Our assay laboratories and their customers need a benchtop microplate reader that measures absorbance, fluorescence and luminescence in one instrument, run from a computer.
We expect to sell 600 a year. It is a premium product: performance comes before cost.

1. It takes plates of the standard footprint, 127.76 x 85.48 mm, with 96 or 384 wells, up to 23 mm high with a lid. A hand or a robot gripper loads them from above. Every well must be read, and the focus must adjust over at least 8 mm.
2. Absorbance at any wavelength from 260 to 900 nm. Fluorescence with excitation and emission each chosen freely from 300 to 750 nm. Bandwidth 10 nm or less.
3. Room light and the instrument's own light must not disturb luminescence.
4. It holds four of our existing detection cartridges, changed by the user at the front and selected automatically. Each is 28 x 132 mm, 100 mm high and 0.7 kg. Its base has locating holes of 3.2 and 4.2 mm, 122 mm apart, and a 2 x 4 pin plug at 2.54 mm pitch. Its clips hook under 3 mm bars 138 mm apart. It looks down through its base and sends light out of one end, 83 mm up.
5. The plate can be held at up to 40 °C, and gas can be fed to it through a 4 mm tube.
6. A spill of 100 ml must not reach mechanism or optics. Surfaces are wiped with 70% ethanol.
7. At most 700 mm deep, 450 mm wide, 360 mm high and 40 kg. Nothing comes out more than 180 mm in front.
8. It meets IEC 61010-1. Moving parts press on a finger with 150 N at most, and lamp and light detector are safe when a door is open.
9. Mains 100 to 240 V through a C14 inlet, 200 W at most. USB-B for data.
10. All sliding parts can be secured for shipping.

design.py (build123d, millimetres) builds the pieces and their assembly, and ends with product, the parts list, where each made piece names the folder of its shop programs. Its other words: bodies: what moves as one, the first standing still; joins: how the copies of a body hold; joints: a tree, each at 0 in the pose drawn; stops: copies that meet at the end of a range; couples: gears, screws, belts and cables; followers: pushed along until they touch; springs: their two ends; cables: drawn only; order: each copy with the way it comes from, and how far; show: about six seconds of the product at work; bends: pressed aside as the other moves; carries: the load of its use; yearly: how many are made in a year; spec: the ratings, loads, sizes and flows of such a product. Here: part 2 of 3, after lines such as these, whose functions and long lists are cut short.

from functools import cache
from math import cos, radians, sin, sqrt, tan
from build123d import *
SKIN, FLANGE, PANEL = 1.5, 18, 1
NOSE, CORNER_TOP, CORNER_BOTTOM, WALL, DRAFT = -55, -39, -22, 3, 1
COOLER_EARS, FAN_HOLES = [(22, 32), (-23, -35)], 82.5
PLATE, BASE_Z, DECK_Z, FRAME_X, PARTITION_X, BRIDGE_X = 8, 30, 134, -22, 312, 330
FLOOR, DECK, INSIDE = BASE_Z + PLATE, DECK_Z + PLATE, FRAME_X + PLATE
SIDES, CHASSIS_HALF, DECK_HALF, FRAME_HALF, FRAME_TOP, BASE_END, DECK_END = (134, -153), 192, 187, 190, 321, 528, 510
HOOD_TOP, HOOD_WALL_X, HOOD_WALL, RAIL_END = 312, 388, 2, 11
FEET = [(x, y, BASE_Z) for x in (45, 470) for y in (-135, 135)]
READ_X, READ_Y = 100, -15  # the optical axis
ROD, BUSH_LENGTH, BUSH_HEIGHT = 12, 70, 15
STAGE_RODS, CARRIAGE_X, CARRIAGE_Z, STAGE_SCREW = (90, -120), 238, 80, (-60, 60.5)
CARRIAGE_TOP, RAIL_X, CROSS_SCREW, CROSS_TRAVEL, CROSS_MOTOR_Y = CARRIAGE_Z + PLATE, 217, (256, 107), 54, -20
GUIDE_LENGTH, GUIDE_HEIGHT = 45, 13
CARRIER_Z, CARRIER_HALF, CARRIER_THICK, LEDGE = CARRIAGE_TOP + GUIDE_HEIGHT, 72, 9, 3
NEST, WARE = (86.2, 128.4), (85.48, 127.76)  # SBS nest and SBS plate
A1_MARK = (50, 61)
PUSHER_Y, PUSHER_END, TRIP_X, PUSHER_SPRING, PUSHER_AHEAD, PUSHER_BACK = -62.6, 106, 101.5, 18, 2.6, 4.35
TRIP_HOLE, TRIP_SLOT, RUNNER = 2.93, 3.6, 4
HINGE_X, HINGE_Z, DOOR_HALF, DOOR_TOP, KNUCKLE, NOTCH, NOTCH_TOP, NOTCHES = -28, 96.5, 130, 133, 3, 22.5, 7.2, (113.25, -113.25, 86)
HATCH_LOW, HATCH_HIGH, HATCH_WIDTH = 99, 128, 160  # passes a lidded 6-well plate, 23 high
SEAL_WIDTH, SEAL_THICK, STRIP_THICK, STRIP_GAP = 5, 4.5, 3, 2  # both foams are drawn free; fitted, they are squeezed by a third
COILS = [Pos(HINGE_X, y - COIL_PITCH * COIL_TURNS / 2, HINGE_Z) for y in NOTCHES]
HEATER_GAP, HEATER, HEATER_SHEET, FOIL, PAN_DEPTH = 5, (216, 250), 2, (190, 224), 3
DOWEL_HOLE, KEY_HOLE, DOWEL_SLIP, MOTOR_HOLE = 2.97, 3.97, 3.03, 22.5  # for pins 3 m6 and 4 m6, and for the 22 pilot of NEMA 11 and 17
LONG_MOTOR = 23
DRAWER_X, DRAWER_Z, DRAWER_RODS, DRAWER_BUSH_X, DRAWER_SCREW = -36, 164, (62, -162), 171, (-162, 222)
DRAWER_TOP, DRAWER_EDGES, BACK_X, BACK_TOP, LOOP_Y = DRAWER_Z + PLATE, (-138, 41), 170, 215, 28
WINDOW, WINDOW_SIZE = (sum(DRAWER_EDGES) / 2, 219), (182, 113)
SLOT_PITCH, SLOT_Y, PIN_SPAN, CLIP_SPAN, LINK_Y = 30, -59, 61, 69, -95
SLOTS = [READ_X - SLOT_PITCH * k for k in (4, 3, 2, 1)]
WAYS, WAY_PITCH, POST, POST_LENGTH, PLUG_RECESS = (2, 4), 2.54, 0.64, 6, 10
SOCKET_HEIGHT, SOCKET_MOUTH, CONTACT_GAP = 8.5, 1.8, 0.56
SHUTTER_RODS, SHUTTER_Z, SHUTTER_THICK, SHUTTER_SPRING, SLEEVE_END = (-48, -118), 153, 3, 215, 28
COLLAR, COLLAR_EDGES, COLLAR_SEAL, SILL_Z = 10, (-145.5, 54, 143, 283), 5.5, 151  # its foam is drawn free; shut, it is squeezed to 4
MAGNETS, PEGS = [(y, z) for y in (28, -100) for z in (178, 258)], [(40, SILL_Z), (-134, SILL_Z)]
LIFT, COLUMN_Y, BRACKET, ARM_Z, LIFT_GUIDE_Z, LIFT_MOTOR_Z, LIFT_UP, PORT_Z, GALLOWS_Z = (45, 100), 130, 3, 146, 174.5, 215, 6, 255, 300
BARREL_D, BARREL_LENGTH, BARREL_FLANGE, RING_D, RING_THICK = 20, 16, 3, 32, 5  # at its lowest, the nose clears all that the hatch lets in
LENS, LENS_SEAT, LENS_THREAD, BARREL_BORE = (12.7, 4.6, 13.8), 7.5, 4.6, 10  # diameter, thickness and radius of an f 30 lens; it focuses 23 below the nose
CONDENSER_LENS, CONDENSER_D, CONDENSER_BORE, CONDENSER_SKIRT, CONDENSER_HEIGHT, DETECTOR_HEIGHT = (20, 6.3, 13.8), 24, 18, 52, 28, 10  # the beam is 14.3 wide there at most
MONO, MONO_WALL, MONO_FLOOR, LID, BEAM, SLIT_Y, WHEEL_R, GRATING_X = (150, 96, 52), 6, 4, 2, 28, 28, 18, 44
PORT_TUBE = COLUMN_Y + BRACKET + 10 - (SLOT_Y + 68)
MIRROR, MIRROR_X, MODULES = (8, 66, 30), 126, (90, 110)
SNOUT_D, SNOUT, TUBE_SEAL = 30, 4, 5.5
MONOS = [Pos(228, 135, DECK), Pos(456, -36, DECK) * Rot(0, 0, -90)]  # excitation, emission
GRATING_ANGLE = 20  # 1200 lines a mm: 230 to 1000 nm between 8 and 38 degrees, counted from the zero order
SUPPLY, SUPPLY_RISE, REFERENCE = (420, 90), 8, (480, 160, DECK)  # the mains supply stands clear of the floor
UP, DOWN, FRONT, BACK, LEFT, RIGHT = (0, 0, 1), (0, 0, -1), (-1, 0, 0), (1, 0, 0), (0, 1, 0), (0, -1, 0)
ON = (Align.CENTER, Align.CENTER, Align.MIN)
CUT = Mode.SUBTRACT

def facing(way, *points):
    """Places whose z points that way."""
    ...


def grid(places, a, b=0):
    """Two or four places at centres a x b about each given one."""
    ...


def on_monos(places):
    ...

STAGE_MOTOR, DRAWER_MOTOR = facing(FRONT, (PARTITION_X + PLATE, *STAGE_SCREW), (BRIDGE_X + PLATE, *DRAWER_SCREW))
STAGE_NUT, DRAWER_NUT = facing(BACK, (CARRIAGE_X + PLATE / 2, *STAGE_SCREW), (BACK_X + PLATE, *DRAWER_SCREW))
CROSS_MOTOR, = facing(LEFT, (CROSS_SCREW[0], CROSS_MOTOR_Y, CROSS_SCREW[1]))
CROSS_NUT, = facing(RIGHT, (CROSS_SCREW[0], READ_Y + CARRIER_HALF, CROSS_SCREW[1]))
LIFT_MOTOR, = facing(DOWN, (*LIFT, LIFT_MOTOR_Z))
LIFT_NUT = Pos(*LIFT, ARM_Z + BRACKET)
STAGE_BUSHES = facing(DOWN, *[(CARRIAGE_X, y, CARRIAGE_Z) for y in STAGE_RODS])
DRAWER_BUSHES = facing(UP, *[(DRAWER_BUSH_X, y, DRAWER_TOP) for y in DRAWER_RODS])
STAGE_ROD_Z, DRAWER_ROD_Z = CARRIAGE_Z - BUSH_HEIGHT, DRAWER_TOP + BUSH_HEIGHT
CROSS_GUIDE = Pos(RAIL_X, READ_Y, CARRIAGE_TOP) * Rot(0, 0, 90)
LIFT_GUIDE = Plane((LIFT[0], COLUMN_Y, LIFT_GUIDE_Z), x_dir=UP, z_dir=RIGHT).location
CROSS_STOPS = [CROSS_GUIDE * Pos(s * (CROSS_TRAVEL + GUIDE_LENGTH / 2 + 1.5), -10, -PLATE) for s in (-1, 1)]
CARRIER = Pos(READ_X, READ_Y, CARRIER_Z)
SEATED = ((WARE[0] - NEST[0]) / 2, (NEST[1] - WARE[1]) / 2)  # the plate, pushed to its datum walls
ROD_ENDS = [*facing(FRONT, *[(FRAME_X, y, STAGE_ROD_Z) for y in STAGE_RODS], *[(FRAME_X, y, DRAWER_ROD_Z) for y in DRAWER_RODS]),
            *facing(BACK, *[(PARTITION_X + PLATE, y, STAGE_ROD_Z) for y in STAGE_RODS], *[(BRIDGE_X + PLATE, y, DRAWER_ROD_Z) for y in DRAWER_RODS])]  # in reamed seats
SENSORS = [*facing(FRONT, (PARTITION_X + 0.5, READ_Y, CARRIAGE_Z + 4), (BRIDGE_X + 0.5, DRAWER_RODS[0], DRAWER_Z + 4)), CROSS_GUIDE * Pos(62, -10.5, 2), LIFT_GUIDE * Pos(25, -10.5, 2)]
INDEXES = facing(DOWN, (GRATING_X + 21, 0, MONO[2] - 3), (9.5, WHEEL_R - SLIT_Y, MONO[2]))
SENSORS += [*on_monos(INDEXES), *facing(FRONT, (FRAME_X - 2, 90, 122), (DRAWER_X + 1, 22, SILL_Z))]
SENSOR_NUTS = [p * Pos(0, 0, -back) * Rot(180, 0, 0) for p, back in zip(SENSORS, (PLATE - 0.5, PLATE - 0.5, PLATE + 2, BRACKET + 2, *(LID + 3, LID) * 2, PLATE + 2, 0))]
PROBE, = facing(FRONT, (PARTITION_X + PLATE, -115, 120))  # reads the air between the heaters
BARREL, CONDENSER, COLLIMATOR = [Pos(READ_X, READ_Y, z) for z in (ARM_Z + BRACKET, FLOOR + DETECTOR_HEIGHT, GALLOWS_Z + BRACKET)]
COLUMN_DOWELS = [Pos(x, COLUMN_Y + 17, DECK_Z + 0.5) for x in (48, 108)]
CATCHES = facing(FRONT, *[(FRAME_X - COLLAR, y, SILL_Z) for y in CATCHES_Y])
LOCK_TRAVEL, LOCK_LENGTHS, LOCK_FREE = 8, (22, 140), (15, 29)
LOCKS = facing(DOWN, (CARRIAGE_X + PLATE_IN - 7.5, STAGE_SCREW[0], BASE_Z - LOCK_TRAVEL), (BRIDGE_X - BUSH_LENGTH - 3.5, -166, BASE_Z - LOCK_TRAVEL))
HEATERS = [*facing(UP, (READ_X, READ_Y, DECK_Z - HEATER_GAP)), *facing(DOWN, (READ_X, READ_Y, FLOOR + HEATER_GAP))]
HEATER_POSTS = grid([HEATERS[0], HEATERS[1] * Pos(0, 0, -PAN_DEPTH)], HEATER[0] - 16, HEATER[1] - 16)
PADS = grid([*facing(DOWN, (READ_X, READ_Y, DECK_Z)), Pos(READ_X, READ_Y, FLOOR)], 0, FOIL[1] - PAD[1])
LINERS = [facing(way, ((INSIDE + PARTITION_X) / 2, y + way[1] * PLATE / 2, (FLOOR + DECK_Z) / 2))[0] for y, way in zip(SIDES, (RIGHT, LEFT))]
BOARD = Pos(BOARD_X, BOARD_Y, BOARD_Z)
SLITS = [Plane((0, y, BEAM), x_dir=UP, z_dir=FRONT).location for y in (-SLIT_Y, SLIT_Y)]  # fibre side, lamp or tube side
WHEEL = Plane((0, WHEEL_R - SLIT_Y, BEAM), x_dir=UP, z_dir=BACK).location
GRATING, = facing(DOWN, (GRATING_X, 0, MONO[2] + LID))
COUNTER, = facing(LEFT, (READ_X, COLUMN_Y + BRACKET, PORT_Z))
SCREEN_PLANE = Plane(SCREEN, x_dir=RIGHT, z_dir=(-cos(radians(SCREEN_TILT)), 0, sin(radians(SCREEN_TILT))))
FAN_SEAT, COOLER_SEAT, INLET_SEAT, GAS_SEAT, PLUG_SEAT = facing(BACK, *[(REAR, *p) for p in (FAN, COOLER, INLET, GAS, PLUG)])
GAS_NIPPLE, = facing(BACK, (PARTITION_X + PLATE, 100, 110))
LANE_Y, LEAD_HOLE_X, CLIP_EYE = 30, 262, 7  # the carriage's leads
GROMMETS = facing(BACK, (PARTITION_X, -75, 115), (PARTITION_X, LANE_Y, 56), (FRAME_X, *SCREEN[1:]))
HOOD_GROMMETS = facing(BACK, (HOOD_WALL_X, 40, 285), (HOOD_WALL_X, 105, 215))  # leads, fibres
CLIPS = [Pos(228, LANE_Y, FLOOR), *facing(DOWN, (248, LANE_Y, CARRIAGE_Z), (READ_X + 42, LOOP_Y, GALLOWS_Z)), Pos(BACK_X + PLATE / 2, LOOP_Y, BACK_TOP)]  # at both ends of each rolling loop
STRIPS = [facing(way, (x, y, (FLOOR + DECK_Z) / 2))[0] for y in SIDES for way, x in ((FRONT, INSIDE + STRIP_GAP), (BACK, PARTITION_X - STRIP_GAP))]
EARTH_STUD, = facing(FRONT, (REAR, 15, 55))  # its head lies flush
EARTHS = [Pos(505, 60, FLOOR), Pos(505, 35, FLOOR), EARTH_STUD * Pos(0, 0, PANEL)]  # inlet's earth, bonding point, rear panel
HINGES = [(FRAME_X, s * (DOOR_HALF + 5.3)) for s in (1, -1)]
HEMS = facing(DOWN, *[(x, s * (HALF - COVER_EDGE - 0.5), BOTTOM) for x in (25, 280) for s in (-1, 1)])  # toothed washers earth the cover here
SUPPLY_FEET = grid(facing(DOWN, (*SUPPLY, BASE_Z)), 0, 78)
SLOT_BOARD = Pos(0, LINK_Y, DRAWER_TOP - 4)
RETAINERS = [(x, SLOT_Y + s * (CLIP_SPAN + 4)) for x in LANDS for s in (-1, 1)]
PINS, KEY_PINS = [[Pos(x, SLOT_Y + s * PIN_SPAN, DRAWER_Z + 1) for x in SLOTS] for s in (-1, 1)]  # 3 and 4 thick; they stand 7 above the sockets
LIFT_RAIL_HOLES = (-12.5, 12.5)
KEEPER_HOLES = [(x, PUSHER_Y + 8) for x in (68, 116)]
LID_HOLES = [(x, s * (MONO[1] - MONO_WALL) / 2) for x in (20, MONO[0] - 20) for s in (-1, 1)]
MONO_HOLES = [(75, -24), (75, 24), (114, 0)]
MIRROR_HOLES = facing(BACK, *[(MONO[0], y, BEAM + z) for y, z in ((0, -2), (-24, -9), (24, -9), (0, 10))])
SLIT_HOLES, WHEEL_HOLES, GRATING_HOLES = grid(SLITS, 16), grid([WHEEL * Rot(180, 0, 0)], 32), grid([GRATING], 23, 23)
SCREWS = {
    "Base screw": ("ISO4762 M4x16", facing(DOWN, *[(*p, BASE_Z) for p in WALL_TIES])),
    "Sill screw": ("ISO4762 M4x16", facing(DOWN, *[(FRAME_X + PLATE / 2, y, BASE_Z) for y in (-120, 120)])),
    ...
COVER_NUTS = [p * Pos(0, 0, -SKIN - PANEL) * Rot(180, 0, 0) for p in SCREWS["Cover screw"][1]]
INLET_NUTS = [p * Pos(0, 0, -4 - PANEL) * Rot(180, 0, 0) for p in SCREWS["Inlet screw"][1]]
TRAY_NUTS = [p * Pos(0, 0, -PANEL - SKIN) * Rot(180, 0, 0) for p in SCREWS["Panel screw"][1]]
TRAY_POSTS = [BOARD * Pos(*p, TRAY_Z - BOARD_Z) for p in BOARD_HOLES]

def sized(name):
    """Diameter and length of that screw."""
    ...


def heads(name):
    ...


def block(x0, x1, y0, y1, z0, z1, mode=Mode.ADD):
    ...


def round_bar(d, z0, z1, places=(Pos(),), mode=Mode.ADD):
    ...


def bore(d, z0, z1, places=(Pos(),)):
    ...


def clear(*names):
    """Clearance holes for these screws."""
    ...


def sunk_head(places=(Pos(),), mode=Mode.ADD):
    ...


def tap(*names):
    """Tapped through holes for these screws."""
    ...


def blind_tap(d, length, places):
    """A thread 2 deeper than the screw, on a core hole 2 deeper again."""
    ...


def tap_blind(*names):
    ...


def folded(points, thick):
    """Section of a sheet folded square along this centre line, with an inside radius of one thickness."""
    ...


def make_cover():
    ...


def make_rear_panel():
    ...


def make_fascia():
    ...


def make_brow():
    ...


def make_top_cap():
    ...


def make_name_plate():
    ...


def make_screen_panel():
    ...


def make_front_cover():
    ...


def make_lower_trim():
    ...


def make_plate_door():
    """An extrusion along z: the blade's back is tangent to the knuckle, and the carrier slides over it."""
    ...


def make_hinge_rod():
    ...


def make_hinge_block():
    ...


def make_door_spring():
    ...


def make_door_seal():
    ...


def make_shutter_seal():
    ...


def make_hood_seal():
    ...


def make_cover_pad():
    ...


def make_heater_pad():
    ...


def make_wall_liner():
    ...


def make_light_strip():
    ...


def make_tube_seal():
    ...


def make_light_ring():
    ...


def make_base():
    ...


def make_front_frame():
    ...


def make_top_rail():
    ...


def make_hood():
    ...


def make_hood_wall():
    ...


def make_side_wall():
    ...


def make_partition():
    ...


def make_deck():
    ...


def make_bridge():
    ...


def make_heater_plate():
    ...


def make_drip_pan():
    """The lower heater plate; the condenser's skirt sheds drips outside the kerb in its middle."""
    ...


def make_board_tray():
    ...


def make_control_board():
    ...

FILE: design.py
# Plate stage --------------------------------------------------------------------------


def make_carriage():
    with BuildPart() as carriage:
        block(CARRIAGE_X - BUSH_LENGTH / 2, CARRIAGE_X + BUSH_LENGTH / 2, STAGE_RODS[1] - 21, STAGE_RODS[0] + 21, CARRIAGE_Z, CARRIAGE_TOP)
        bore(DOWEL_HOLE, 0, PLATE, CROSS_STOPS)
        bore(10, CARRIAGE_Z, CARRIAGE_TOP, [Pos(LEAD_HOLE_X, LANE_Y)])
        bore(6, -PLATE - 2, 0, SENSORS[2:3])
        bore(3, -PLATE, 0, CLIPS[1:2])
        clear("Stage bush screw", "Nut block screw", "Motor plate screw")
        tap("Cross rail screw")
    return carriage.part


def make_nut_block():
    with BuildPart() as plate:
        block(CARRIAGE_X - PLATE / 2, CARRIAGE_X + PLATE / 2, STAGE_SCREW[0] - 16, STAGE_SCREW[0] + 16, STAGE_SCREW[1] - 13, CARRIAGE_Z)
        bore(10.5, -PLATE, 0, [STAGE_NUT])
        tap("Stage nut screw")
        tap_blind("Nut block screw")
    return plate.part


def make_motor_plate():
    with BuildPart() as plate:
        block(CROSS_SCREW[0] - 17, CROSS_SCREW[0] + 16.5, CROSS_MOTOR_Y, CROSS_MOTOR_Y + PLATE, CARRIAGE_TOP, CROSS_SCREW[1] + 17)
        bore(MOTOR_HOLE, 0, PLATE, [CROSS_MOTOR])
        clear("Cross motor screw")
        tap_blind("Motor plate screw")
    return plate.part


def make_cross_link():
    y = READ_Y + CARRIER_HALF
    with BuildPart() as plate:
        block(RAIL_X - 12, CROSS_SCREW[0] + 12, y, y + PLATE, CROSS_SCREW[1] - 10, CROSS_SCREW[1] + 11)
        bore(8.5, -PLATE, 0, [CROSS_NUT])
        clear("Cross link screw")
        tap("Cross nut screw")
    return plate.part


def make_carrier():
    local = CARRIER.inverse()
    with BuildPart() as carrier:
        with BuildSketch():
            with Locations((41, 0)):
                RectangleRounded(182, 2 * CARRIER_HALF, 3)
            RectangleRounded(NEST[0] - 8, NEST[1] - 8, 5.5, mode=CUT)
            with Locations((62, 0)):  # takes a strip of 8 wells
                SlotOverall(76, 8, rotation=90, mode=CUT)
            with Locations((85, 8)):
                RectangleRounded(26, 104, 5.5, mode=CUT)
            with Locations((TRIP_X + (PUSHER_BACK - PUSHER_AHEAD) / 2, PUSHER_Y)):  # its ends stop the pusher
                SlotOverall(PUSHER_AHEAD + 3 + PUSHER_BACK, TRIP_SLOT, mode=CUT)
        extrude(amount=CARRIER_THICK)
        with BuildSketch(Plane.XY.offset(LEDGE)):  # SBS nest with relieved corners, open to a gripper on its long sides
            Rectangle(*NEST)
            with GridLocations(NEST[0] - 3, NEST[1] - 3, 2, 2):
                Circle(3)
            with Locations((-3, 0)):
                RectangleRounded(116, 44, 5.5)
            with Locations(((PUSHER_END + PUSHER_SPRING + 34) / 2, PUSHER_Y)):
                RectangleRounded(PUSHER_END + PUSHER_SPRING - 34, 6.2, 2.6)
            with Locations((PUSHER_END + PUSHER_SPRING - 2.6, PUSHER_Y)):
                SlotOverall(11, 5.2, rotation=90)
        extrude(amount=CARRIER_THICK, mode=CUT)
        with BuildSketch(Plane.XY.offset(CARRIER_THICK - 1)):  # lead-in
            RectangleRounded(*NEST, 1)
        extrude(amount=1, taper=-45, mode=CUT)
        with Locations((*A1_MARK, CARRIER_THICK - 1)):
            Cone(0, 1, 1, align=ON, mode=CUT)
        bore(3.4, -CARRIER_THICK, 0, [local * p for p in heads("Carrier screw")])
        bore(3, 0, CARRIER_THICK, [Pos(*p) for p in KEEPER_HOLES])
        for name in ("Cross link screw", "Runner screw"):
            blind_tap(*sized(name), [local * p for p in heads(name)])
    return carrier.part


def make_runner():
    """Its nose meets the door ahead of the carrier, 8 above the hinge, and the open door rides on its sole."""
    with BuildPart() as runner:
        with BuildSketch(Plane.XZ.offset(-CARRIER_HALF)) as side:
            Polygon((-72, 3), (-50, -0.4), (100, -0.4), (100, 10), (-72, 10), align=None)
            fillet(side.vertices().group_by(Axis.X)[0], 2)
        extrude(amount=-RUNNER)
        bore(3.4, -RUNNER, 0, [CARRIER.inverse() * p for p in heads("Runner screw")])
    return runner.part


def make_pusher():
    """Its 45 degree tip presses the plate's corner toward both datum walls."""
    back = 3.18 * (1 - sqrt(0.5))
    x = SEATED[0] + WARE[0] / 2 - back + PUSHER_Y - (SEATED[1] - WARE[1] / 2 + back)
    with BuildPart() as pusher:
        with BuildSketch():
            Polygon((x - 2.5, -3), (PUSHER_END, -3), (PUSHER_END, 3), (x + 3, 3), (x - 2.5, -2.5), align=None)
            with Locations((TRIP_X, 0)):
                Circle(TRIP_HOLE / 2, mode=CUT)
        extrude(amount=CARRIER_THICK - LEDGE - 0.2)
    return pusher.part


def make_keeper():
    with BuildPart() as keeper:
        with BuildSketch():
            with Locations((93, PUSHER_Y + 2.5)):
                RectangleRounded(68, 21, 2)
            with Locations(*KEEPER_HOLES):
                Circle(1.7, mode=CUT)
        extrude(amount=1)
    return keeper.part


def tube(outer, inner, length):
    with BuildPart() as part:
        round_bar(outer, 0, length)
        bore(inner, 0, length)
    return part.part


def make_pusher_spring():
    return tube(5, 4, PUSHER_SPRING)


# Cartridge drawer --------------------------------------------------------------------------------


def make_drawer_floor():
    with BuildPart() as floor:
        block(DRAWER_X, DRAWER_BUSH_X, *DRAWER_EDGES, DRAWER_Z, DRAWER_TOP)
        block(DRAWER_BUSH_X - BUSH_LENGTH / 2, DRAWER_BUSH_X + BUSH_LENGTH / 2, DRAWER_RODS[1] - 21, DRAWER_RODS[0] + 21, DRAWER_Z, DRAWER_TOP)
        fillet(floor.edges().filter_by(Axis.Z).group_by(Axis.X)[1].sort_by(Axis.Y)[1:3], 1)
        with BuildSketch(Plane.XY.offset(DRAWER_Z)):
            with Locations(*[(x, READ_Y) for x in SLOTS]):
                Circle(11)
                with Locations((0, -27)):
                    SlotOverall(19, 12, rotation=90)
            with Locations(*[(x, SLOT_Y + s * (CLIP_SPAN + 1)) for x in SLOTS for s in (-1, 1)]):
                RectangleRounded(15, 10, 3)
        extrude(amount=PLATE, mode=CUT)
        with BuildSketch(Plane.XY.offset(DRAWER_TOP)), Locations((READ_X - 58, LINK_Y)):
            RectangleRounded(148, 38, 5.5)
        extrude(amount=-4, mode=CUT)
        with BuildSketch(Plane.XY.offset(DRAWER_TOP)), Locations(*[(sum(SLOTS) / 4, SLOT_Y + s * CLIP_SPAN) for s in (-1, 1)]):
            SlotOverall(119, 3.1)
        extrude(amount=-3, mode=CUT)
        bore(DOWEL_HOLE, -1, PLATE, PINS)
        bore(KEY_HOLE, -1, PLATE, KEY_PINS)
        bore(18, DRAWER_Z, DRAWER_TOP, [Pos(READ_X, READ_Y)])  # passes the monochromators' beam
        clear("Drawer bush screw", "Back screw")
        tap("Retainer screw", "Slot board screw")
    return floor.part


def make_drawer_back():
    y, z = DRAWER_SCREW
    with BuildPart() as back:
        with BuildSketch(Plane.YZ.offset(BACK_X)):
            Polygon((DRAWER_EDGES[0], DRAWER_TOP), (38, DRAWER_TOP), (38, BACK_TOP), (y + 40, BACK_TOP), (y + 16, z + 16), (y - 16, z + 16), (y - 16, z - 19), (DRAWER_EDGES[0], z - 19), align=None)
        extrude(amount=PLATE)
        bore(10.5, -PLATE, 0, [DRAWER_NUT])
        tap("Drawer nut screw")
        tap_blind("Back screw")
        blind_tap(3, 5, CLIPS[3:])
    return back.part


def make_retaining_rod():
    with BuildPart() as rod:
        Cylinder(1.5, 116)
    return rod.part


def make_slot_board():
    with BuildPart() as board:
        with BuildSketch():
            with Locations((READ_X - 58, 0)):
                Rectangle(142, 33)
            with Locations(*[(p.position.X, 0) for p in heads("Slot board screw")]):
                Circle(1.6, mode=CUT)
        extrude(amount=1.6)
    return board.part


def make_shutter():
    """Steel plate behind the front cover. The drawer pushes it out; its springs draw it shut while the drawer goes on inward."""
    with BuildPart() as shutter:
        block(DRAWER_X - SHUTTER_THICK, DRAWER_X, *COLLAR_EDGES)
        fillet(shutter.edges().filter_by(Axis.X), 2)
        bore(8.4, 0, SHUTTER_THICK, facing(FRONT, *[(DRAWER_X, *p) for p in PEGS]))
        clear("Shutter screw")
    return shutter.part


def make_collar():
    with BuildPart() as collar:  # brings the window's seal out to the shutter
        block(FRAME_X - COLLAR, FRAME_X, *COLLAR_EDGES)
        with BuildSketch(Plane.YZ.offset(FRAME_X)), Locations(WINDOW):
            RectangleRounded(*WINDOW_SIZE, 1)
        extrude(amount=-COLLAR, mode=CUT)
        bore(9, 0, COLLAR, facing(FRONT, *[(FRAME_X, y, SHUTTER_Z) for y in SHUTTER_RODS]))
        bore(3, -COLLAR, 0, CATCHES)
        bore(6, -20, 0, SENSORS[9:])
        tap("Collar screw")
    return collar.part


def make_sleeve():
    with BuildPart() as sleeve:  # bonded with the shutter in place, so that the two align
        round_bar(11.95, 0, PLATE)
        round_bar(14, PLATE, SLEEVE_END - FRAME_X)
        bore(8, 0, SLEEVE_END - FRAME_X)
    return sleeve.part


def make_shutter_spring():
    return tube(10.6, 9, SHUTTER_SPRING)


# Read head and monochromators ---------------------------------------------------------


def make_lift_column():
    y, z, top = COLUMN_Y + BRACKET / 2, LIFT_MOTOR_Z - BRACKET / 2, GALLOWS_Z + BRACKET / 2
    with BuildPart() as column:
        extrude(Plane.YZ.offset(LIFT[0] - 20) * folded(((COLUMN_Y + 26, DECK + BRACKET / 2), (y, DECK + BRACKET / 2), (y, z - 8)), BRACKET), READ_X - LIFT[0] + 42, dir=BACK)
        extrude(Plane.YZ.offset(LIFT[0] - 17) * folded(((y, z - 9), (y, z), (LIFT[1] - 16, z)), BRACKET), 34, dir=BACK)
        extrude(Plane.YZ.offset(READ_X - 22) * folded(((y, z - 9), (y, top), (READ_Y - 14, top)), BRACKET), 44, dir=BACK)  # carries the counter and the collimator, so that no fibre moves
        block(READ_X, READ_X + 50, LOOP_Y - 8, LOOP_Y + 8, GALLOWS_Z, GALLOWS_Z + BRACKET)  # and the drawer's lead, beside the cartridges' path
        bore(MOTOR_HOLE, 0, BRACKET, [LIFT_MOTOR])
        bore(16.5, -BRACKET, 0, [COUNTER])
        bore(6, -5, 0, SENSORS[3:4])
        bore(3, -BRACKET, 0, CLIPS[2:3])
        bore(DOWEL_SLIP, 0, 12, COLUMN_DOWELS)
        clear("Column screw", "Lift motor screw", "Counter screw", "Lift rail screw", "Collimator screw")
        tap("Aiming screw")
    return column.part


def make_head_arm():
    x, y, z = LIFT[0], COLUMN_Y - GUIDE_HEIGHT - BRACKET / 2, ARM_Z + BRACKET / 2
    with BuildPart() as arm:
        extrude(Plane.YZ.offset(x - 16) * folded(((LIFT[1] - 15, z), (y, z), (y, LIFT_GUIDE_Z + 16)), BRACKET), 32, dir=BACK)
        block(x - 6, x + 6, y - BRACKET / 2, y + BRACKET / 2, LIFT_GUIDE_Z + 15, LIFT_MOTOR_Z - BRACKET - LIFT_UP)  # the upper stop
        with BuildSketch(Plane.XY.offset(ARM_Z)):
            Polygon((x - 16, LIFT[1] - 15), (READ_X - 17, READ_Y - 8), (READ_X + 17, READ_Y + 8), (x + 16, LIFT[1] - 15), align=None)
            with Locations((READ_X, READ_Y)):
                Circle(20)
        extrude(amount=BRACKET)
        bore(BARREL_D + 0.2, -BRACKET, 0, [BARREL])
        bore(6.5, -BRACKET, 0, [LIFT_NUT])
        clear("Arm screw")
        tap("Lift nut screw", "Head screw")
    return arm.part


def seat_depth(lens, opening):
    """From a lens's flat face to where its curved face lies on the edge of that opening."""
    _, thick, radius = lens
    return thick - radius + sqrt(radius ** 2 - opening ** 2 / 4)


def make_lens_barrel():
    nose = -BARREL_LENGTH
    with BuildPart() as barrel:
        round_bar(BARREL_D, nose, 0)
        round_bar(34, 0, BARREL_FLANGE)
        bore(BARREL_BORE, nose, BARREL_FLANGE)
        bore(LENS[0] + 0.1, nose, nose + LENS_SEAT)
        bore(13.5, nose, nose + LENS_THREAD + 0.8)
        bore(14, nose, nose + LENS_THREAD)  # M14 x 0.5; the ring seats 0.8 short of its end
        bore(3.4, 0, BARREL_FLANGE, grid([Pos()], 28))
    return barrel.part


CONDENSER_SEAT = round(seat_depth(CONDENSER_LENS, CONDENSER_BORE), 2)


def make_condenser():
    """Its lens is bonded in flush, flat face up: a sealed window that a swab wipes through the hatch."""
    with BuildPart() as condenser:
        round_bar(CONDENSER_SKIRT, 0, BARREL_FLANGE)
        round_bar(CONDENSER_D, BARREL_FLANGE, CONDENSER_HEIGHT)
        bore(CONDENSER_BORE, 0, CONDENSER_HEIGHT)
        bore(CONDENSER_LENS[0] + 0.25, CONDENSER_HEIGHT - CONDENSER_SEAT, CONDENSER_HEIGHT)
        bore(3.4, 0, BARREL_FLANGE, grid([Pos()], 32))
    return condenser.part


def make_port_tube():
    return tube(16, 12, PORT_TUBE)  # ends 2 short of the cartridge


def make_mono_box():
    """Ebert monochromator: both slits in one wall, the mirror opposite, the grating between."""
    length, width, height = MONO
    with BuildPart() as box:
        with BuildSketch(), Locations((length / 2, 0)):
            RectangleRounded(length, width, 2)
        extrude(amount=height)
        with BuildSketch(Plane.XY.offset(MONO_FLOOR)), Locations((length / 2, 0)):
            RectangleRounded(length - 2 * MONO_WALL, width - 2 * MONO_WALL, 8.5)
        extrude(amount=height, mode=CUT)
        bore(5.5, -MONO_WALL, 0, SLITS)
        bore(7.5, 0, MONO_WALL, [WHEEL])
        bore(3, -MONO_WALL, 0, SLIT_HOLES + WHEEL_HOLES + MIRROR_HOLES[1:])
        bore(3.4, -MONO_WALL, 0, MIRROR_HOLES[:1])
        bore(4.5, 0, MONO_FLOOR, [Pos(*p) for p in MONO_HOLES])
        blind_tap(3, 8 - LID, [Pos(*p, height) for p in LID_HOLES])
    return box.part


def make_mono_lid():
    with BuildPart() as lid:
        with BuildSketch():
            with Locations((MONO[0] / 2, 0)):
                RectangleRounded(MONO[0], MONO[1] + 4, 2)
            with Locations(*LID_HOLES):
                Circle(1.7, mode=CUT)
            with Locations((GRATING_X, 0)):
                Circle(MOTOR_HOLE / 2, mode=CUT)
                with GridLocations(23, 23, 2, 2):
                    Circle(1.45, mode=CUT)
        extrude(amount=LID)
        bore(6, 0, LID, [Pos(p.position.X, p.position.Y) for p in INDEXES])
    return lid.part


def make_mirror_plate():
    with BuildPart() as plate:
        with Locations((MIRROR_X + MIRROR[0] + PLATE / 2, 0, BEAM)):
            Box(PLATE, *MIRROR[1:])
        bore(3, -MONO[0], 0, MIRROR_HOLES[:1])
    return plate.part


def make_slit():
    with BuildPart() as slit:
        with BuildSketch():
            RectangleRounded(23, 10, 2)
            Rectangle(4, 1, mode=CUT)
            with GridLocations(16, 0, 2, 1):
                Circle(1.7, mode=CUT)
        extrude(amount=0.3)
    return slit.part


def make_grating_holder():
    """Hangs on the motor's shaft, and keeps the grating's face on that axis. The grating butts on its ledge; its vane trips the home sensor."""
    with BuildPart() as holder:
        with BuildSketch(Plane.XZ):
            Polygon((-10, 6), (24, 6), (24, 8), (8, 8), (8, 13.5), (-6, 13.5), (-6, 39), (-10, 39), align=None)
        extrude(amount=12.5, both=True)
        bore(6, 6, 13.5)
        bore(3, 2, 8, facing(BACK, (0, 0, 10.5)))
    return holder.part


FILTERS = [Rot(0, 0, a) * Pos(WHEEL_R, 0, 8) for a in (0, 90, 180, 270)]  # the first seat stays empty
VANE_GAP = Rot(0, 0, 45) * Pos(WHEEL_R + 4, 0, 8)  # a notch in the rim, for the home sensor


def make_filter_wheel():
    with BuildPart() as wheel:
        round_bar(2 * WHEEL_R + 10, 8, 11)
        round_bar(11, 11, 16)
        bore(2, 8, 16)
        bore(7.1, 0, 3, FILTERS)
        with BuildSketch(VANE_GAP * Pos(3, 0)):
            SlotCenterToCenter(6, 6)
        extrude(amount=3, mode=CUT)
        bore(3, -6, 6, facing(BACK, (0, 0, 13.5)))
    return wheel.part


# Bought parts ------------------------------------------------------------------------------------


@cache
def screw(name):
    kind, (d, length) = SCREWS[name][0].split()[0], sized(name)
    across, high = {"ISO4762": (1.5 * d + 1 - 0.25 * (d < 3), d), "ISO7380": (1.9 * d, 0.55 * d), "ISO4026": (0, 0), "ISO10642": (0, 0), "TAPPING": (6.6, 2.9)}.get(kind, (8, 3.1) if d > 3 else (5.6, 2.4))
    with BuildPart() as part:
        round_bar(d, -length, 0)
        if kind == "ISO10642":
            sunk_head()
        if across:
            round_bar(across, 0, high)
            fillet(part.edges().sort_by(Axis.Z)[-1], high * (0.1 if kind == "ISO4762" else 0.7))
        with BuildSketch(Plane.XY.offset(high)):
            if kind in ("ISO7045", "TAPPING"):
                Rectangle(d * 0.9, d / 5)
                Rectangle(d / 5, d * 0.9)
            else:
                RegularPolygon(0.3 * d, 6)
        extrude(amount=-0.4 * d, mode=CUT)
    return part.part


def screws(name):
    return [p * screw(name) for p in heads(name)]


def hex_nut(d, flats, high):
    with BuildPart() as nut:
        with BuildSketch():
            RegularPolygon(flats / 2, 6, major_radius=False)
            Circle(d / 2, mode=CUT)
        extrude(amount=high)
    return nut.part


def turned(*steps, holes=()):
    """A round bought part from steps (d, z0, z1), less holes (d, z0, z1) or (d, z0, z1, places)."""
    with BuildPart() as part:
        for step in steps:
            round_bar(*step)
        for hole in holes:
            bore(*hole)
    return part.part


def boxed(size, z0, *steps, holes=(), corner=1):
    """A bought part with a square body from z0, and steps and holes as for a round one."""
    with BuildPart() as part:
        with BuildSketch(Plane.XY.offset(z0)):
            RectangleRounded(*size[:2], corner)
        extrude(amount=size[2])
        for step in steps:
            round_bar(*step)
        for hole in holes:
            bore(*hole)
    return part.part


def flatted(d, z0, z1):
    with BuildPart() as shaft:
        round_bar(d, z0, z1)
        block(d / 2 - 0.5, d, -d, d, 4, z1, CUT)
    return shaft.part


def make_rail(x0, x1, holes):
    with BuildPart() as rail:  # 12 mm miniature guide
        block(x0, x1, -6, 6, 0, 8)
        bore(3.5, 0, 8, [Pos(x, 0) for x in holes])
        bore(6, 3.5, 8, [Pos(x, 0) for x in holes])
    return rail.part


def make_guide_block():
    with BuildPart() as guide:
        block(-GUIDE_LENGTH / 2, GUIDE_LENGTH / 2, -13.5, 13.5, 3, GUIDE_HEIGHT)
        block(-GUIDE_LENGTH, GUIDE_LENGTH, -6.02, 6.02, 0, 8.02, CUT)
        bore(3, GUIDE_HEIGHT - 3.5, GUIDE_HEIGHT, grid([Pos()], 20, 20))
    return guide.part


def make_microplate():
    with BuildPart() as plate:  # SBS plate, 96 wells
        with BuildSketch():
            RectangleRounded(*WARE, 3.18)
        extrude(amount=2.41)
        with BuildSketch():
            RectangleRounded(81.7, 124, 2)
        extrude(amount=14.35)
        with BuildSketch():
            Rectangle(79, 121)
        extrude(amount=2, mode=CUT)
        with BuildSketch(Plane.XY.offset(3.4)), GridLocations(9, 9, 8, 12):
            Circle(3.4)
        extrude(amount=11, mode=CUT)
    return plate.part


def make_lens(d, thick, radius):
    with BuildPart() as lens:  # plano-convex, its flat face on z = 0
        Cylinder(d / 2, thick + 1, align=ON)
        with Locations((0, 0, thick - radius)):
            Sphere(radius, mode=Mode.INTERSECT)
    return lens.part


def make_cartridge():
    with BuildPart() as cartridge:
        block(-14, 14, -66, 66, 0, 100)
        block(-6, 6, LINK_Y - SLOT_Y - 12, LINK_Y - SLOT_Y + 12, 0, PLUG_RECESS, CUT)
        for y, d in ((-PIN_SPAN, 3.2), (PIN_SPAN, 4.2)):  # unequal, and countersunk
            bore(d, 0, 14, [Pos(0, y)])
            with Locations((0, y)):
                Cone(d / 2 + 1.2, d / 2, 1.2, align=ON, mode=CUT)
        bore(18, 0, 4, [Pos(0, READ_Y - SLOT_Y)])
        bore(14, -4, 0, facing(LEFT, (0, 66, PORT_Z - DRAWER_TOP)))
    return cartridge.part


def make_cartridge_plug():
    with BuildPart() as plug:  # hangs from the cartridge's own board, at the roof of the recess
        with BuildSketch():
            Rectangle(WAYS[0] * WAY_PITCH, WAYS[1] * WAY_PITCH)
        extrude(amount=-WAY_PITCH)
        with BuildSketch(Plane.XY.offset(-WAY_PITCH)), GridLocations(WAY_PITCH, WAY_PITCH, *WAYS):
            Rectangle(POST, POST)
        extrude(amount=-POST_LENGTH)
        chamfer(plug.edges().group_by(Axis.Z)[0], POST / 4)
    return plug.part


def make_cartridge_connector():
    with BuildPart() as socket:  # its sprung contacts are drawn as one with the housing, at their free gap
        with BuildSketch():
            Rectangle(WAYS[0] * WAY_PITCH, WAYS[1] * WAY_PITCH)
        extrude(amount=SOCKET_HEIGHT)
        with GridLocations(0, WAY_PITCH, 1, WAYS[1]):
            Box(7.8, POST, 0.3, align=ON)  # solder tails
        with BuildSketch(Plane.XY.offset(SOCKET_HEIGHT)), GridLocations(WAY_PITCH, WAY_PITCH, *WAYS):
            Rectangle(SOCKET_MOUTH, SOCKET_MOUTH)
        extrude(amount=-(SOCKET_MOUTH - CONTACT_GAP) / 2, taper=45, mode=CUT)  # lead-ins
        with BuildSketch(Plane.XY.offset(SOCKET_HEIGHT)), GridLocations(WAY_PITCH, WAY_PITCH, *WAYS):
            Rectangle(CONTACT_GAP, 1.2)
        extrude(amount=-POST_LENGTH, mode=CUT)
    return socket.part


def make_clip():
    with BuildPart() as clip:  # its hook wedges at 7 degrees under the retaining rod, and is levered off by its slot
        with BuildSketch(Plane.YZ):
            Polygon((66, 40), (66, 30), (70.6, 4), (70.6, -2.78), (68.6, -3.02), (68.6, -3.4), (71.4, -7.5), (71.8, -7.2), (69.3, -3.45), (71.1, -3.2), (71.1, 4), (66.5, 30), (66.5, 40), align=None)
        extrude(amount=6, both=True)
        block(-3, 3, 66, 72, 5, 7, CUT)
    return clip.part


def make_fan_filter():
    with BuildPart() as guard:
        with BuildSketch():
            RectangleRounded(102, 102, 12)
        extrude(amount=11)
        fillet(guard.edges().group_by(Axis.Z)[-1], 3)
        with BuildSketch():
            RectangleRounded(88, 88, 5)
            with GridLocations(FAN_HOLES, FAN_HOLES, 2, 2):
                Circle(10, mode=CUT)
        extrude(amount=11, mode=CUT)
        with BuildSketch(Plane.XY.offset(6)):
            with GridLocations(22, 0, 3, 1):
                Rectangle(2.5, 90)
            with GridLocations(0, 22, 1, 3):
                Rectangle(90, 2.5)
        extrude(amount=5)
        bore(4, 0, 10, grid([Pos()], FAN_HOLES, FAN_HOLES))
    return guard.part


def make_filter_mat():
    with BuildPart() as mat:
        with BuildSketch():
            RectangleRounded(88, 88, 5)
            with GridLocations(FAN_HOLES, FAN_HOLES, 2, 2):
                Circle(10, mode=CUT)
        extrude(amount=6)
    return mat.part


def make_fan(frame, opening, depth):
    with BuildPart() as fan:
        add(frame)
        bore(opening, -depth - PANEL, 0)
        round_bar(opening * 0.4, -depth - PANEL, -PANEL - 2)
        with Locations((0, 0, -depth - PANEL)), PolarLocations(0, 2, angular_range=180):
            Box(opening + 1, 4, 2, align=ON)
    return fan.part


def make_inlet():
    with BuildPart() as inlet:  # IEC C14 with fuse drawer and rocker
        with BuildSketch():
            Polygon((-33, -15), (0, -26), (33, -15), (33, 15), (0, 26), (-33, 15), align=None)
        extrude(amount=4)
        block(-24.8, 24.8, -13.8, 13.8, -36, 0)
        block(-29, 29, -14, 14, 4, 6)
        with BuildSketch(Plane.XY.offset(6)):
            Polygon((-23, -7), (-18, -12), (-7, -12), (-7, 12), (-18, 12), (-23, 7), align=None)
        extrude(amount=-17, mode=CUT)
        for x, y in ((-13, -7), (-13, 7), (-17, 0)):
            block(x - 2, x + 2, y - 1, y + 1, -11, 3)
        block(-3, 7, -12, 12, 6, 7)
        block(12, 24, -10, 10, 6, 9)
        bore(3.4, 0, 4, grid([Pos()], 0, 40))
    return inlet.part


def make_module(length):
    """Lamp or photomultiplier: its hood closes on the box round the slit."""
    with BuildPart() as module:
        block(-length, -SNOUT, -20, 20, 0, 48)
        round_bar(SNOUT_D, 0, SNOUT, facing(FRONT, (0, 0, BEAM)))
        bore(26, 0, SNOUT, facing(FRONT, (0, 0, BEAM)))
        block(-length - 12, -length, -20, 20, 0, 4)
        bore(4.5, 0, 4, grid([Pos(-length - 6, 0)], 0, 24))
    return module.part


def make_foil():
    with BuildPart() as foil:
        with BuildSketch(Plane.XY.offset(HEATER_SHEET)):
            Rectangle(*FOIL)
            Circle(22, mode=CUT)
        extrude(amount=0.5)
    return foil.part


def four(a, b=None):
    return grid([Pos()], a, a if b is None else b)


def shaft(d, length, thread):
    return turned((d, 0, length), holes=[(thread, 0, 12), (thread, length - 12, length)])


if __name__ == "__main__":
    side_wall, hinge_block, sleeve, shutter_spring = make_side_wall(), make_hinge_block(), make_sleeve(), make_shutter_spring()
    hood_seal, heater_pad, wall_liner = make_hood_seal(), make_heater_pad(), make_wall_liner()
    mirror_plate, box, lid, slit, holder, wheel, retaining_rod = make_mirror_plate(), make_mono_box(), make_mono_lid(), make_slit(), make_grating_holder(), make_filter_wheel(), make_retaining_rod()
    foot = turned((40, -BASE_Z, 0), (6, 0, 7))
    stage_rod, drawer_rod = shaft(ROD, PARTITION_X + PLATE - FRAME_X, 5), shaft(ROD, BRIDGE_X + PLATE - FRAME_X, 5)
    shutter_rod = shaft(7.97, SLEEVE_END + SHUTTER_SPRING - DRAWER_X, 4)
    bush = boxed((BUSH_LENGTH, 42, 28), 0, holes=[(ROD + 0.02, -40, 40, facing(BACK, (0, 0, BUSH_HEIGHT))), (5, 0, 11, four(50, 30.5))], corner=0.5)
    big_motor = boxed((42, 42, LONG_MOTOR), -LONG_MOTOR, (22, 0, 2), holes=[(8.04, -18, 2), (3, -5, 0, four(31))], corner=4)
    small_motor = boxed((28, 28, 32), -32, (22, 0, 2), holes=[(5.04, -24, 2), (2.5, -5, 0, four(23))], corner=2)
    gear_motor = boxed((28, 28, 44), -44, (22, 0, 2), holes=[(6.02, -20, 2), (2.5, -5, 0, four(23))], corner=2)
    wheel_motor = boxed((39, 7, 1), -1, (25, -15, 0), (7, 0, 1.2), holes=[(2.02, -12, 2), (3.2, -1, 0, four(32, 0))], corner=3)
    long_screw, grating_shaft, wheel_shaft = turned((8, -18, 328)), flatted(5.98, -20, 13.5), flatted(1.98, -12, 16)
    big_nut = turned((22, 0, 3.5), (10.2, -10, 5), holes=[(8, -10, 5), (3.5, 0, 3.5, four(16, 0) + four(0, 16))])
    small_nut = lambda z0, z1: turned((20, 0, 3), (8, z0, z1), holes=[(5, z0, z1), (3.4, 0, 3, four(14, 0))])
    guide_block, foil, clip, sensor = make_guide_block(), make_foil(), make_clip(), turned((6, -20, 0))
    stop_pin, dowel, pin, key_pin = turned((3, 0, 16)), turned((3, 0, 12)), turned((3, 0, 20)), turned((4, 0, 20))
    washer, spring_seat, rod_washer, spacer, pan_post = tube(9, 3.2, 0.8), tube(12, 4.3, 1), tube(15, 5.3, 1.2), tube(20, 3.2, SUPPLY_RISE), tube(4.2, 3, PAN_DEPTH + HEATER_GAP)

    post, tall_post, cover_nut, inlet_nut = tube(4.2, 3, HEATER_GAP), tube(4.2, 3, 10), turned((7.9, 0, 2), (5.4, -0.9, 0), holes=[(4, -1, 2)]), turned((6.3, 0, 1.5), (4.2, -0.9, 0), holes=[(3, -1, 2)])
    catch, lock = turned((10, 0, FRAME_X - COLLAR - DRAWER_X), (3, -6, 0)), lambda length: turned((16, 0, 6), (6, -length, 0))
    lens_seat = BARREL * Pos(0, 0, LENS_SEAT - BARREL_LENGTH - seat_depth(LENS, BARREL_BORE))
    receptacle = boxed((23, 10, 2), 0.3, (6.3, 2, 12), holes=[(3.2, 0, 12), (3.4, 0, 3, four(16, 0))], corner=2)
    mirror_blank, grating, order_filter, magnet = boxed(MIRROR, BEAM - MIRROR[2] / 2, corner=0.2), boxed((6, 25, 25), 13.5, corner=0.2), turned((7, 0.5, 2.5)), turned((5, 0, 2))
    sensor_nut, toothed_washer, tag, door_spring, light_strip = hex_nut(6, 10, 3), tube(8, 4.3, 0.5), tube(9, 4.3, 0.8), make_door_spring(), make_light_strip()
    cable_clip = boxed((8, 14, CLIP_EYE + 5), 0, (3, -5, 0), holes=[(8, -4, 4, facing(BACK, (0, 0, CLIP_EYE)))])
    grommet, thin_grommet = [turned((20, 0, t), (25, t, t + 2), (23, -1, 0), holes=[(12, -1, 10)]) for t in (PLATE, HOOD_WALL)]
    turntables = on_monos([GRATING * Rot(0, 0, GRATING_ANGLE)])
    shutter_line = lambda x: facing(BACK, *[(x, y, SHUTTER_Z) for y in SHUTTER_RODS])
    hinge_line, = facing(RIGHT, (HINGE_X, 0, HINGE_Z))
    slot, cartridge_connector = Pos(SLOTS[2], SLOT_Y, DRAWER_TOP), make_cartridge_connector()
    assembly = Compound(children=[
        make_cover(),  # Cover-1
        make_rear_panel(),  # Rear panel-1
        make_fascia(),  # Fascia-1
        make_brow(),  # Brow-1
        make_top_cap(),  # Top cap-1
        make_name_plate(),  # Name plate-1
        make_screen_panel(),  # Screen panel-1
        make_front_cover(),  # Front cover-1
        make_lower_trim(),  # Lower trim-1
        hinge_line * make_plate_door(),  # Plate door-1
        hinge_line * make_hinge_rod(),  # Hinge rod-1
        *[Pos(*p) * hinge_block for p in HINGES],  # Hinge block
        *[p * door_spring for p in COILS],  # Door spring
        facing(FRONT, (FRAME_X, READ_Y, (HATCH_LOW + HATCH_HIGH) / 2))[0] * make_door_seal(),  # Door seal-1
        *[p * light_strip for p in STRIPS],  # Light strip
        Pos(READ_X, READ_Y, DECK - RING_THICK) * make_light_ring(),  # Light ring-1
        MONOS[1] * facing(FRONT, (0, SLIT_Y, BEAM))[0] * make_tube_seal(),  # Tube seal-1
        facing(FRONT, (FRAME_X - COLLAR, *WINDOW))[0] * make_shutter_seal(),  # Shutter seal-1
        *[p * hood_seal for p in facing(BACK, *[(x, 0, (FRAME_TOP - PLATE + DECK) / 2) for x in (INSIDE, HOOD_WALL_X - STRIP_THICK)])],  # Hood seal
        Pos(RAIL_END / 2, 0, FRAME_TOP) * make_cover_pad(),  # Cover pad-1
        *[p * heater_pad for p in PADS],  # Heater pad
        *[p * wall_liner for p in LINERS],  # Wall liner
        make_top_rail(),  # Top rail-1
        make_hood(),  # Hood-1
        make_hood_wall(),  # Hood wall-1
        make_collar(),  # Collar-1
        make_base(),  # Base-1
        make_front_frame(),  # Front frame-1
        *[Pos(0, y) * side_wall for y in SIDES],  # Side wall
        make_partition(),  # Partition-1
        make_deck(),  # Deck-1
        make_bridge(),  # Bridge-1
        HEATERS[0] * make_heater_plate(),  # Heater plate-1
        Pos(READ_X, READ_Y, FLOOR + HEATER_GAP - HEATER_SHEET) * make_drip_pan(),  # Drip pan-1
        make_board_tray(),  # Board tray-1
        BOARD * make_control_board(),  # Control board-1
        make_carriage(),  # Carriage-1
        make_nut_block(),  # Nut block-1
        make_motor_plate(),  # Motor plate-1
        make_cross_link(),  # Cross link-1
        CARRIER * make_carrier(),  # Carrier-1
        CARRIER * make_runner(),  # Runner-1
        CARRIER * Pos(0, PUSHER_Y, LEDGE) * make_pusher(),  # Pusher-1
        CARRIER * Pos(0, 0, CARRIER_THICK) * make_keeper(),  # Keeper-1
        CARRIER * facing(BACK, (PUSHER_END, PUSHER_Y, LEDGE + 2.9))[0] * make_pusher_spring(),  # Pusher spring-1
        make_drawer_floor(),  # Drawer floor-1
        make_drawer_back(),  # Drawer back-1
        *[p * retaining_rod for p in facing(BACK, *[(sum(SLOTS) / 4, SLOT_Y + s * CLIP_SPAN, DRAWER_TOP - 1.5) for s in (-1, 1)])],  # Retaining rod
        SLOT_BOARD * make_slot_board(),  # Slot board-1
        *[SLOT_BOARD * Pos(x, 0, 1.6) * cartridge_connector for x in SLOTS],  # Cartridge connector
        make_shutter(),  # Shutter-1
        *[p * sleeve for p in shutter_line(FRAME_X)],  # Sleeve
        *[p * shutter_spring for p in shutter_line(SLEEVE_END)],  # Shutter spring
        make_lift_column(),  # Lift column-1
        make_head_arm(),  # Head arm-1
        BARREL * make_lens_barrel(),  # Lens barrel-1
        CONDENSER * make_condenser(),  # Condenser-1
        COUNTER * Pos(0, 0, 10 - PORT_TUBE) * make_port_tube(),  # Port tube-1
        *[m * box for m in MONOS],  # Mono box
        *[m * Pos(0, 0, MONO[2]) * lid for m in MONOS],  # Mono lid
        *[m * mirror_plate for m in MONOS],  # Mirror plate
        *[p * slit for p in on_monos(SLITS)],  # Slit
        *[p * holder for p in turntables],  # Grating holder
        *[p * wheel for p in on_monos([WHEEL])],  # Filter wheel
        *[Pos(*p) * foot for p in FEET],  # Foot
        SCREEN_PLANE.location * boxed((60, 80, 7), -WALL - 7),  # Touchscreen-1
        *[p * magnet for p in facing(FRONT, *[(DRAWER_X - SHUTTER_THICK, *m) for m in MAGNETS])],  # Magnet
        *[p * catch for p in CATCHES],  # Shutter catch
        *[p * stage_rod for p in facing(BACK, *[(FRAME_X, y, STAGE_ROD_Z) for y in STAGE_RODS])],  # Stage rod
        *[p * drawer_rod for p in facing(BACK, *[(FRAME_X, y, DRAWER_ROD_Z) for y in DRAWER_RODS])],  # Drawer rod
        *[p * rod_washer for p in ROD_ENDS],  # Rod washer
        LOCKS[0] * lock(LOCK_LENGTHS[0]),  # Stage lock-1
        LOCKS[1] * lock(LOCK_LENGTHS[1]),  # Drawer lock-1
        *[p * shutter_rod for p in shutter_line(DRAWER_X)],  # Shutter rod
        *[p * spring_seat for p in shutter_line(SLEEVE_END + SHUTTER_SPRING)],  # Spring washer
        *[p * bush for p in STAGE_BUSHES + DRAWER_BUSHES],  # Ball bush
        *[p * big_motor for p in (STAGE_MOTOR, DRAWER_MOTOR)],  # Long stepper
        *[p * long_screw for p in (STAGE_MOTOR, DRAWER_MOTOR)],  # Long lead screw
        *[p * big_nut for p in (STAGE_NUT, DRAWER_NUT)],  # Lead nut
        CROSS_MOTOR * small_motor,  # Cross stepper-1
        CROSS_MOTOR * turned((5, -24, 141)),  # Cross lead screw-1
        CROSS_NUT * small_nut(-PLATE, 3),  # Cross nut-1
        LIFT_MOTOR * small_motor,  # Lift stepper-1
        LIFT_MOTOR * turned((5, -24, LIFT_MOTOR_Z - DECK - 2)),  # Lift lead screw-1
        LIFT_NUT * small_nut(0, 11),  # Lift nut-1
        CROSS_GUIDE * make_rail(-80, 80, range(-75, 76, 25)),  # Cross rail-1
        CROSS_GUIDE * guide_block,  # Cross block-1
        LIFT_GUIDE * Pos(1.5, 0) * boxed((57, 12, 8), 0, holes=[(4, 0, 6, [Pos(x - 1.5, 0) for x in LIFT_RAIL_HOLES])], corner=0.2),  # Lift rail-1
        LIFT_GUIDE * guide_block,  # Lift block-1
        *[p * stop_pin for p in CROSS_STOPS],  # Stop pin
        CARRIER * Pos(TRIP_X, PUSHER_Y, CARRIER_THICK - 12.5) * Pos(0, 0, -4) * stop_pin,  # Trip pin-1
        *[p * pin for p in PINS],  # Holder pin
        *[p * key_pin for p in KEY_PINS],  # Key pin
        *[p * dowel for p in COLUMN_DOWELS],  # Column dowel
        *[Pos(*p, DRAWER_TOP) * washer for p in RETAINERS],  # Retainer washer
        *[p * sensor for p in SENSORS[:8]],  # Home sensor
        *[p * sensor for p in SENSORS[8:]],  # Door sensor
        PROBE * turned((10, -8, 0), (6, 0, PLATE), (3, PLATE, 118)),  # Air probe-1
        *[p * sensor_nut for p in SENSOR_NUTS],  # Sensor nut
        *[p * foil for p in HEATERS],  # Heater foil
        *[p * post for p in HEATER_POSTS[:4]],  # Heater standoff
        *[p * pan_post for p in HEATER_POSTS[4:]],  # Pan standoff
        *[p * tall_post for p in TRAY_POSTS],  # Board standoff
        lens_seat * make_lens(*LENS),  # Lens-1
        CONDENSER * Pos(0, 0, CONDENSER_HEIGHT) * Rot(180, 0, 0) * make_lens(*CONDENSER_LENS),  # Condenser lens-1
        lens_seat * turned((14, -2.5, 0), holes=[(11, -3, 0)]),  # Lens ring-1
        Pos(READ_X, READ_Y, FLOOR) * turned((40, 0, DETECTOR_HEIGHT), holes=[(16, 8, 10), (3, 2, 10, four(32, 0)), (4, 0, 9, four(0, 30))]),  # Absorbance detector-1
        Pos(*REFERENCE) * boxed((24, 36, 24), 0, (6.3, 12, 20, facing(FRONT, (0, 0, 12))), holes=[(4, 0, 10, four(0, 24))]),  # Reference detector-1
        COLLIMATOR * Pos(0, 0, -BRACKET - 1.5) * boxed((26, 26, 22), -22, (6.3, 13, 23, facing(LEFT, (0, 0, -12))), holes=[(14, -22, -19), (3, -7, 0)]),  # Collimator-1
        COUNTER * boxed((38, 38, 50), 0, holes=[(16.1, 0, 10), (3, 0, 7, four(28, 0))]),
        MONOS[0] * Pos(0, SLIT_Y) * make_module(MODULES[0]),  # Flash lamp-1
        MONOS[1] * Pos(0, SLIT_Y) * make_module(MODULES[1]),
        *[p * receptacle for p in on_monos(SLITS[:1])],  # Fibre receptacle
        *[m * Pos(MIRROR_X + MIRROR[0] / 2, 0) * mirror_blank for m in MONOS],  # Mirror
        *[p * Pos(-3, 0) * grating for p in turntables],  # Grating
        *[p * gear_motor for p in on_monos([GRATING])],  # Grating motor
        *[p * grating_shaft for p in turntables],  # Grating shaft
        *[p * wheel_motor for p in on_monos([WHEEL])],  # Wheel motor
        *[p * wheel_shaft for p in on_monos([WHEEL])],  # Wheel shaft
        *[p * order_filter for p in on_monos([WHEEL * f for f in FILTERS[1:]])],  # Order filter
        *[p * spacer for p in grid([Pos(*SUPPLY, FLOOR)], 0, 78)],  # Supply spacer
        Pos(*SUPPLY, FLOOR + SUPPLY_RISE) * boxed((97, 159, 30), 0, holes=[(3, 0, 4, four(0, 78))]),  # Power supply-1
        *[p * washer for p in SUPPLY_FEET],  # Supply washer
        *[p * toothed_washer for p in EARTHS + HEMS],  # Toothed washer
        *[p * Pos(0, 0, 0.5) * tag for p in EARTHS],  # Earth tag
        EARTH_STUD * turned((4, 0, 10)),  # Earth stud-1
        EARTHS[2] * Pos(0, 0, 1.3) * hex_nut(4, 7, 3.2),  # Earth nut-1
        *[p * cable_clip for p in CLIPS],  # Cable clip
        FAN_SEAT * make_fan(boxed((92, 92, 25), -25 - PANEL, holes=[(4.5, -30, 0, four(FAN_HOLES))], corner=5), 88, 25),  # Fan-1
        FAN_SEAT * make_fan_filter(),  # Filter guard-1
        FAN_SEAT * make_filter_mat(),  # Filter mat-1
        COOLER_SEAT * make_fan(turned((62, -16, -PANEL), *[(10 if k == 1 else 14, -9, -PANEL, [Pos(x * k, y * k) for x, y in COOLER_EARS]) for k in (0.8, 1)], holes=[(3, -9, 0, [Pos(*p) for p in COOLER_EARS])]), 56, 15),  # Exhaust fan-1
        INLET_SEAT * make_inlet(),  # Mains inlet-1
        GAS_SEAT * turned((10, 0, 6), (8, -14, 0), holes=[(4, -14, 6)]),  # Gas coupling-1
        GAS_SEAT * Pos(0, 0, -PANEL - 4) * hex_nut(8, 13, 4),  # Gas nut-1
        GAS_NIPPLE * turned((9, 0, 14), (5, -5, 0), holes=[(2.5, -5, 14)]),  # Gas nipple-1
        PLUG_SEAT * turned((15, 0, 1.5), (12.6, -5, 0), (13.6, -2.5, -PANEL)),  # Hole plug-1
        *[p * grommet for p in GROMMETS],  # Grommet
        *[p * thin_grommet for p in HOOD_GROMMETS],  # Hood grommet
        *[p * cover_nut for p in COVER_NUTS],  # Cover nut
        *[p * inlet_nut for p in INLET_NUTS],  # Inlet nut
        *[p * inlet_nut for p in TRAY_NUTS],  # Tray nut
        CARRIER * Pos(*SEATED, LEDGE) * make_microplate(),  # Microplate-1
        slot * make_cartridge(),  # Cartridge-1
        slot * Pos(0, LINK_Y - SLOT_Y, PLUG_RECESS) * make_cartridge_plug(),  # Cartridge plug-1
        *[slot * Rot(0, 0, a) * clip for a in (0, 180)],  # Cartridge clip
        *screws("Base screw"),  # Base screw
        *screws("Sill screw"),  # Sill screw
        *screws("Deck screw"),  # Deck screw
        *screws("Frame screw"),  # Frame screw
        *screws("Bridge screw"),  # Bridge screw
        *screws("Rod screw"),  # Rod screw
        *screws("Rail screw"),  # Rail screw
        *screws("Collar screw"),  # Collar screw
        *screws("Hood screw"),  # Hood screw
        *screws("Hood wall screw"),  # Hood wall screw
        *screws("Runner screw"),  # Runner screw
        *screws("Collimator screw"),  # Collimator screw
        *screws("Aiming screw"),  # Aiming screw
        *screws("Mirror screw"),  # Mirror screw
        *screws("Focus screw"),  # Focus screw
        *screws("Stage bush screw"),  # Stage bush screw
        *screws("Drawer bush screw"),  # Drawer bush screw
        *screws("Stage motor screw"),  # Stage motor screw
        *screws("Drawer motor screw"),  # Drawer motor screw
        *screws("Cross motor screw"),  # Cross motor screw
        *screws("Lift motor screw"),  # Lift motor screw
        *screws("Stage nut screw"),  # Stage nut screw
        *screws("Drawer nut screw"),  # Drawer nut screw
        *screws("Cross nut screw"),  # Cross nut screw
        *screws("Lift nut screw"),  # Lift nut screw
        *screws("Nut block screw"),  # Nut block screw
        *screws("Motor plate screw"),  # Motor plate screw
        *screws("Cross link screw"),  # Cross link screw
        *screws("Cross rail screw"),  # Cross rail screw
        *screws("Lift rail screw"),  # Lift rail screw
        *screws("Carrier screw"),  # Carrier screw
        *screws("Arm screw"),  # Arm screw
        *screws("Keeper screw"),  # Keeper screw
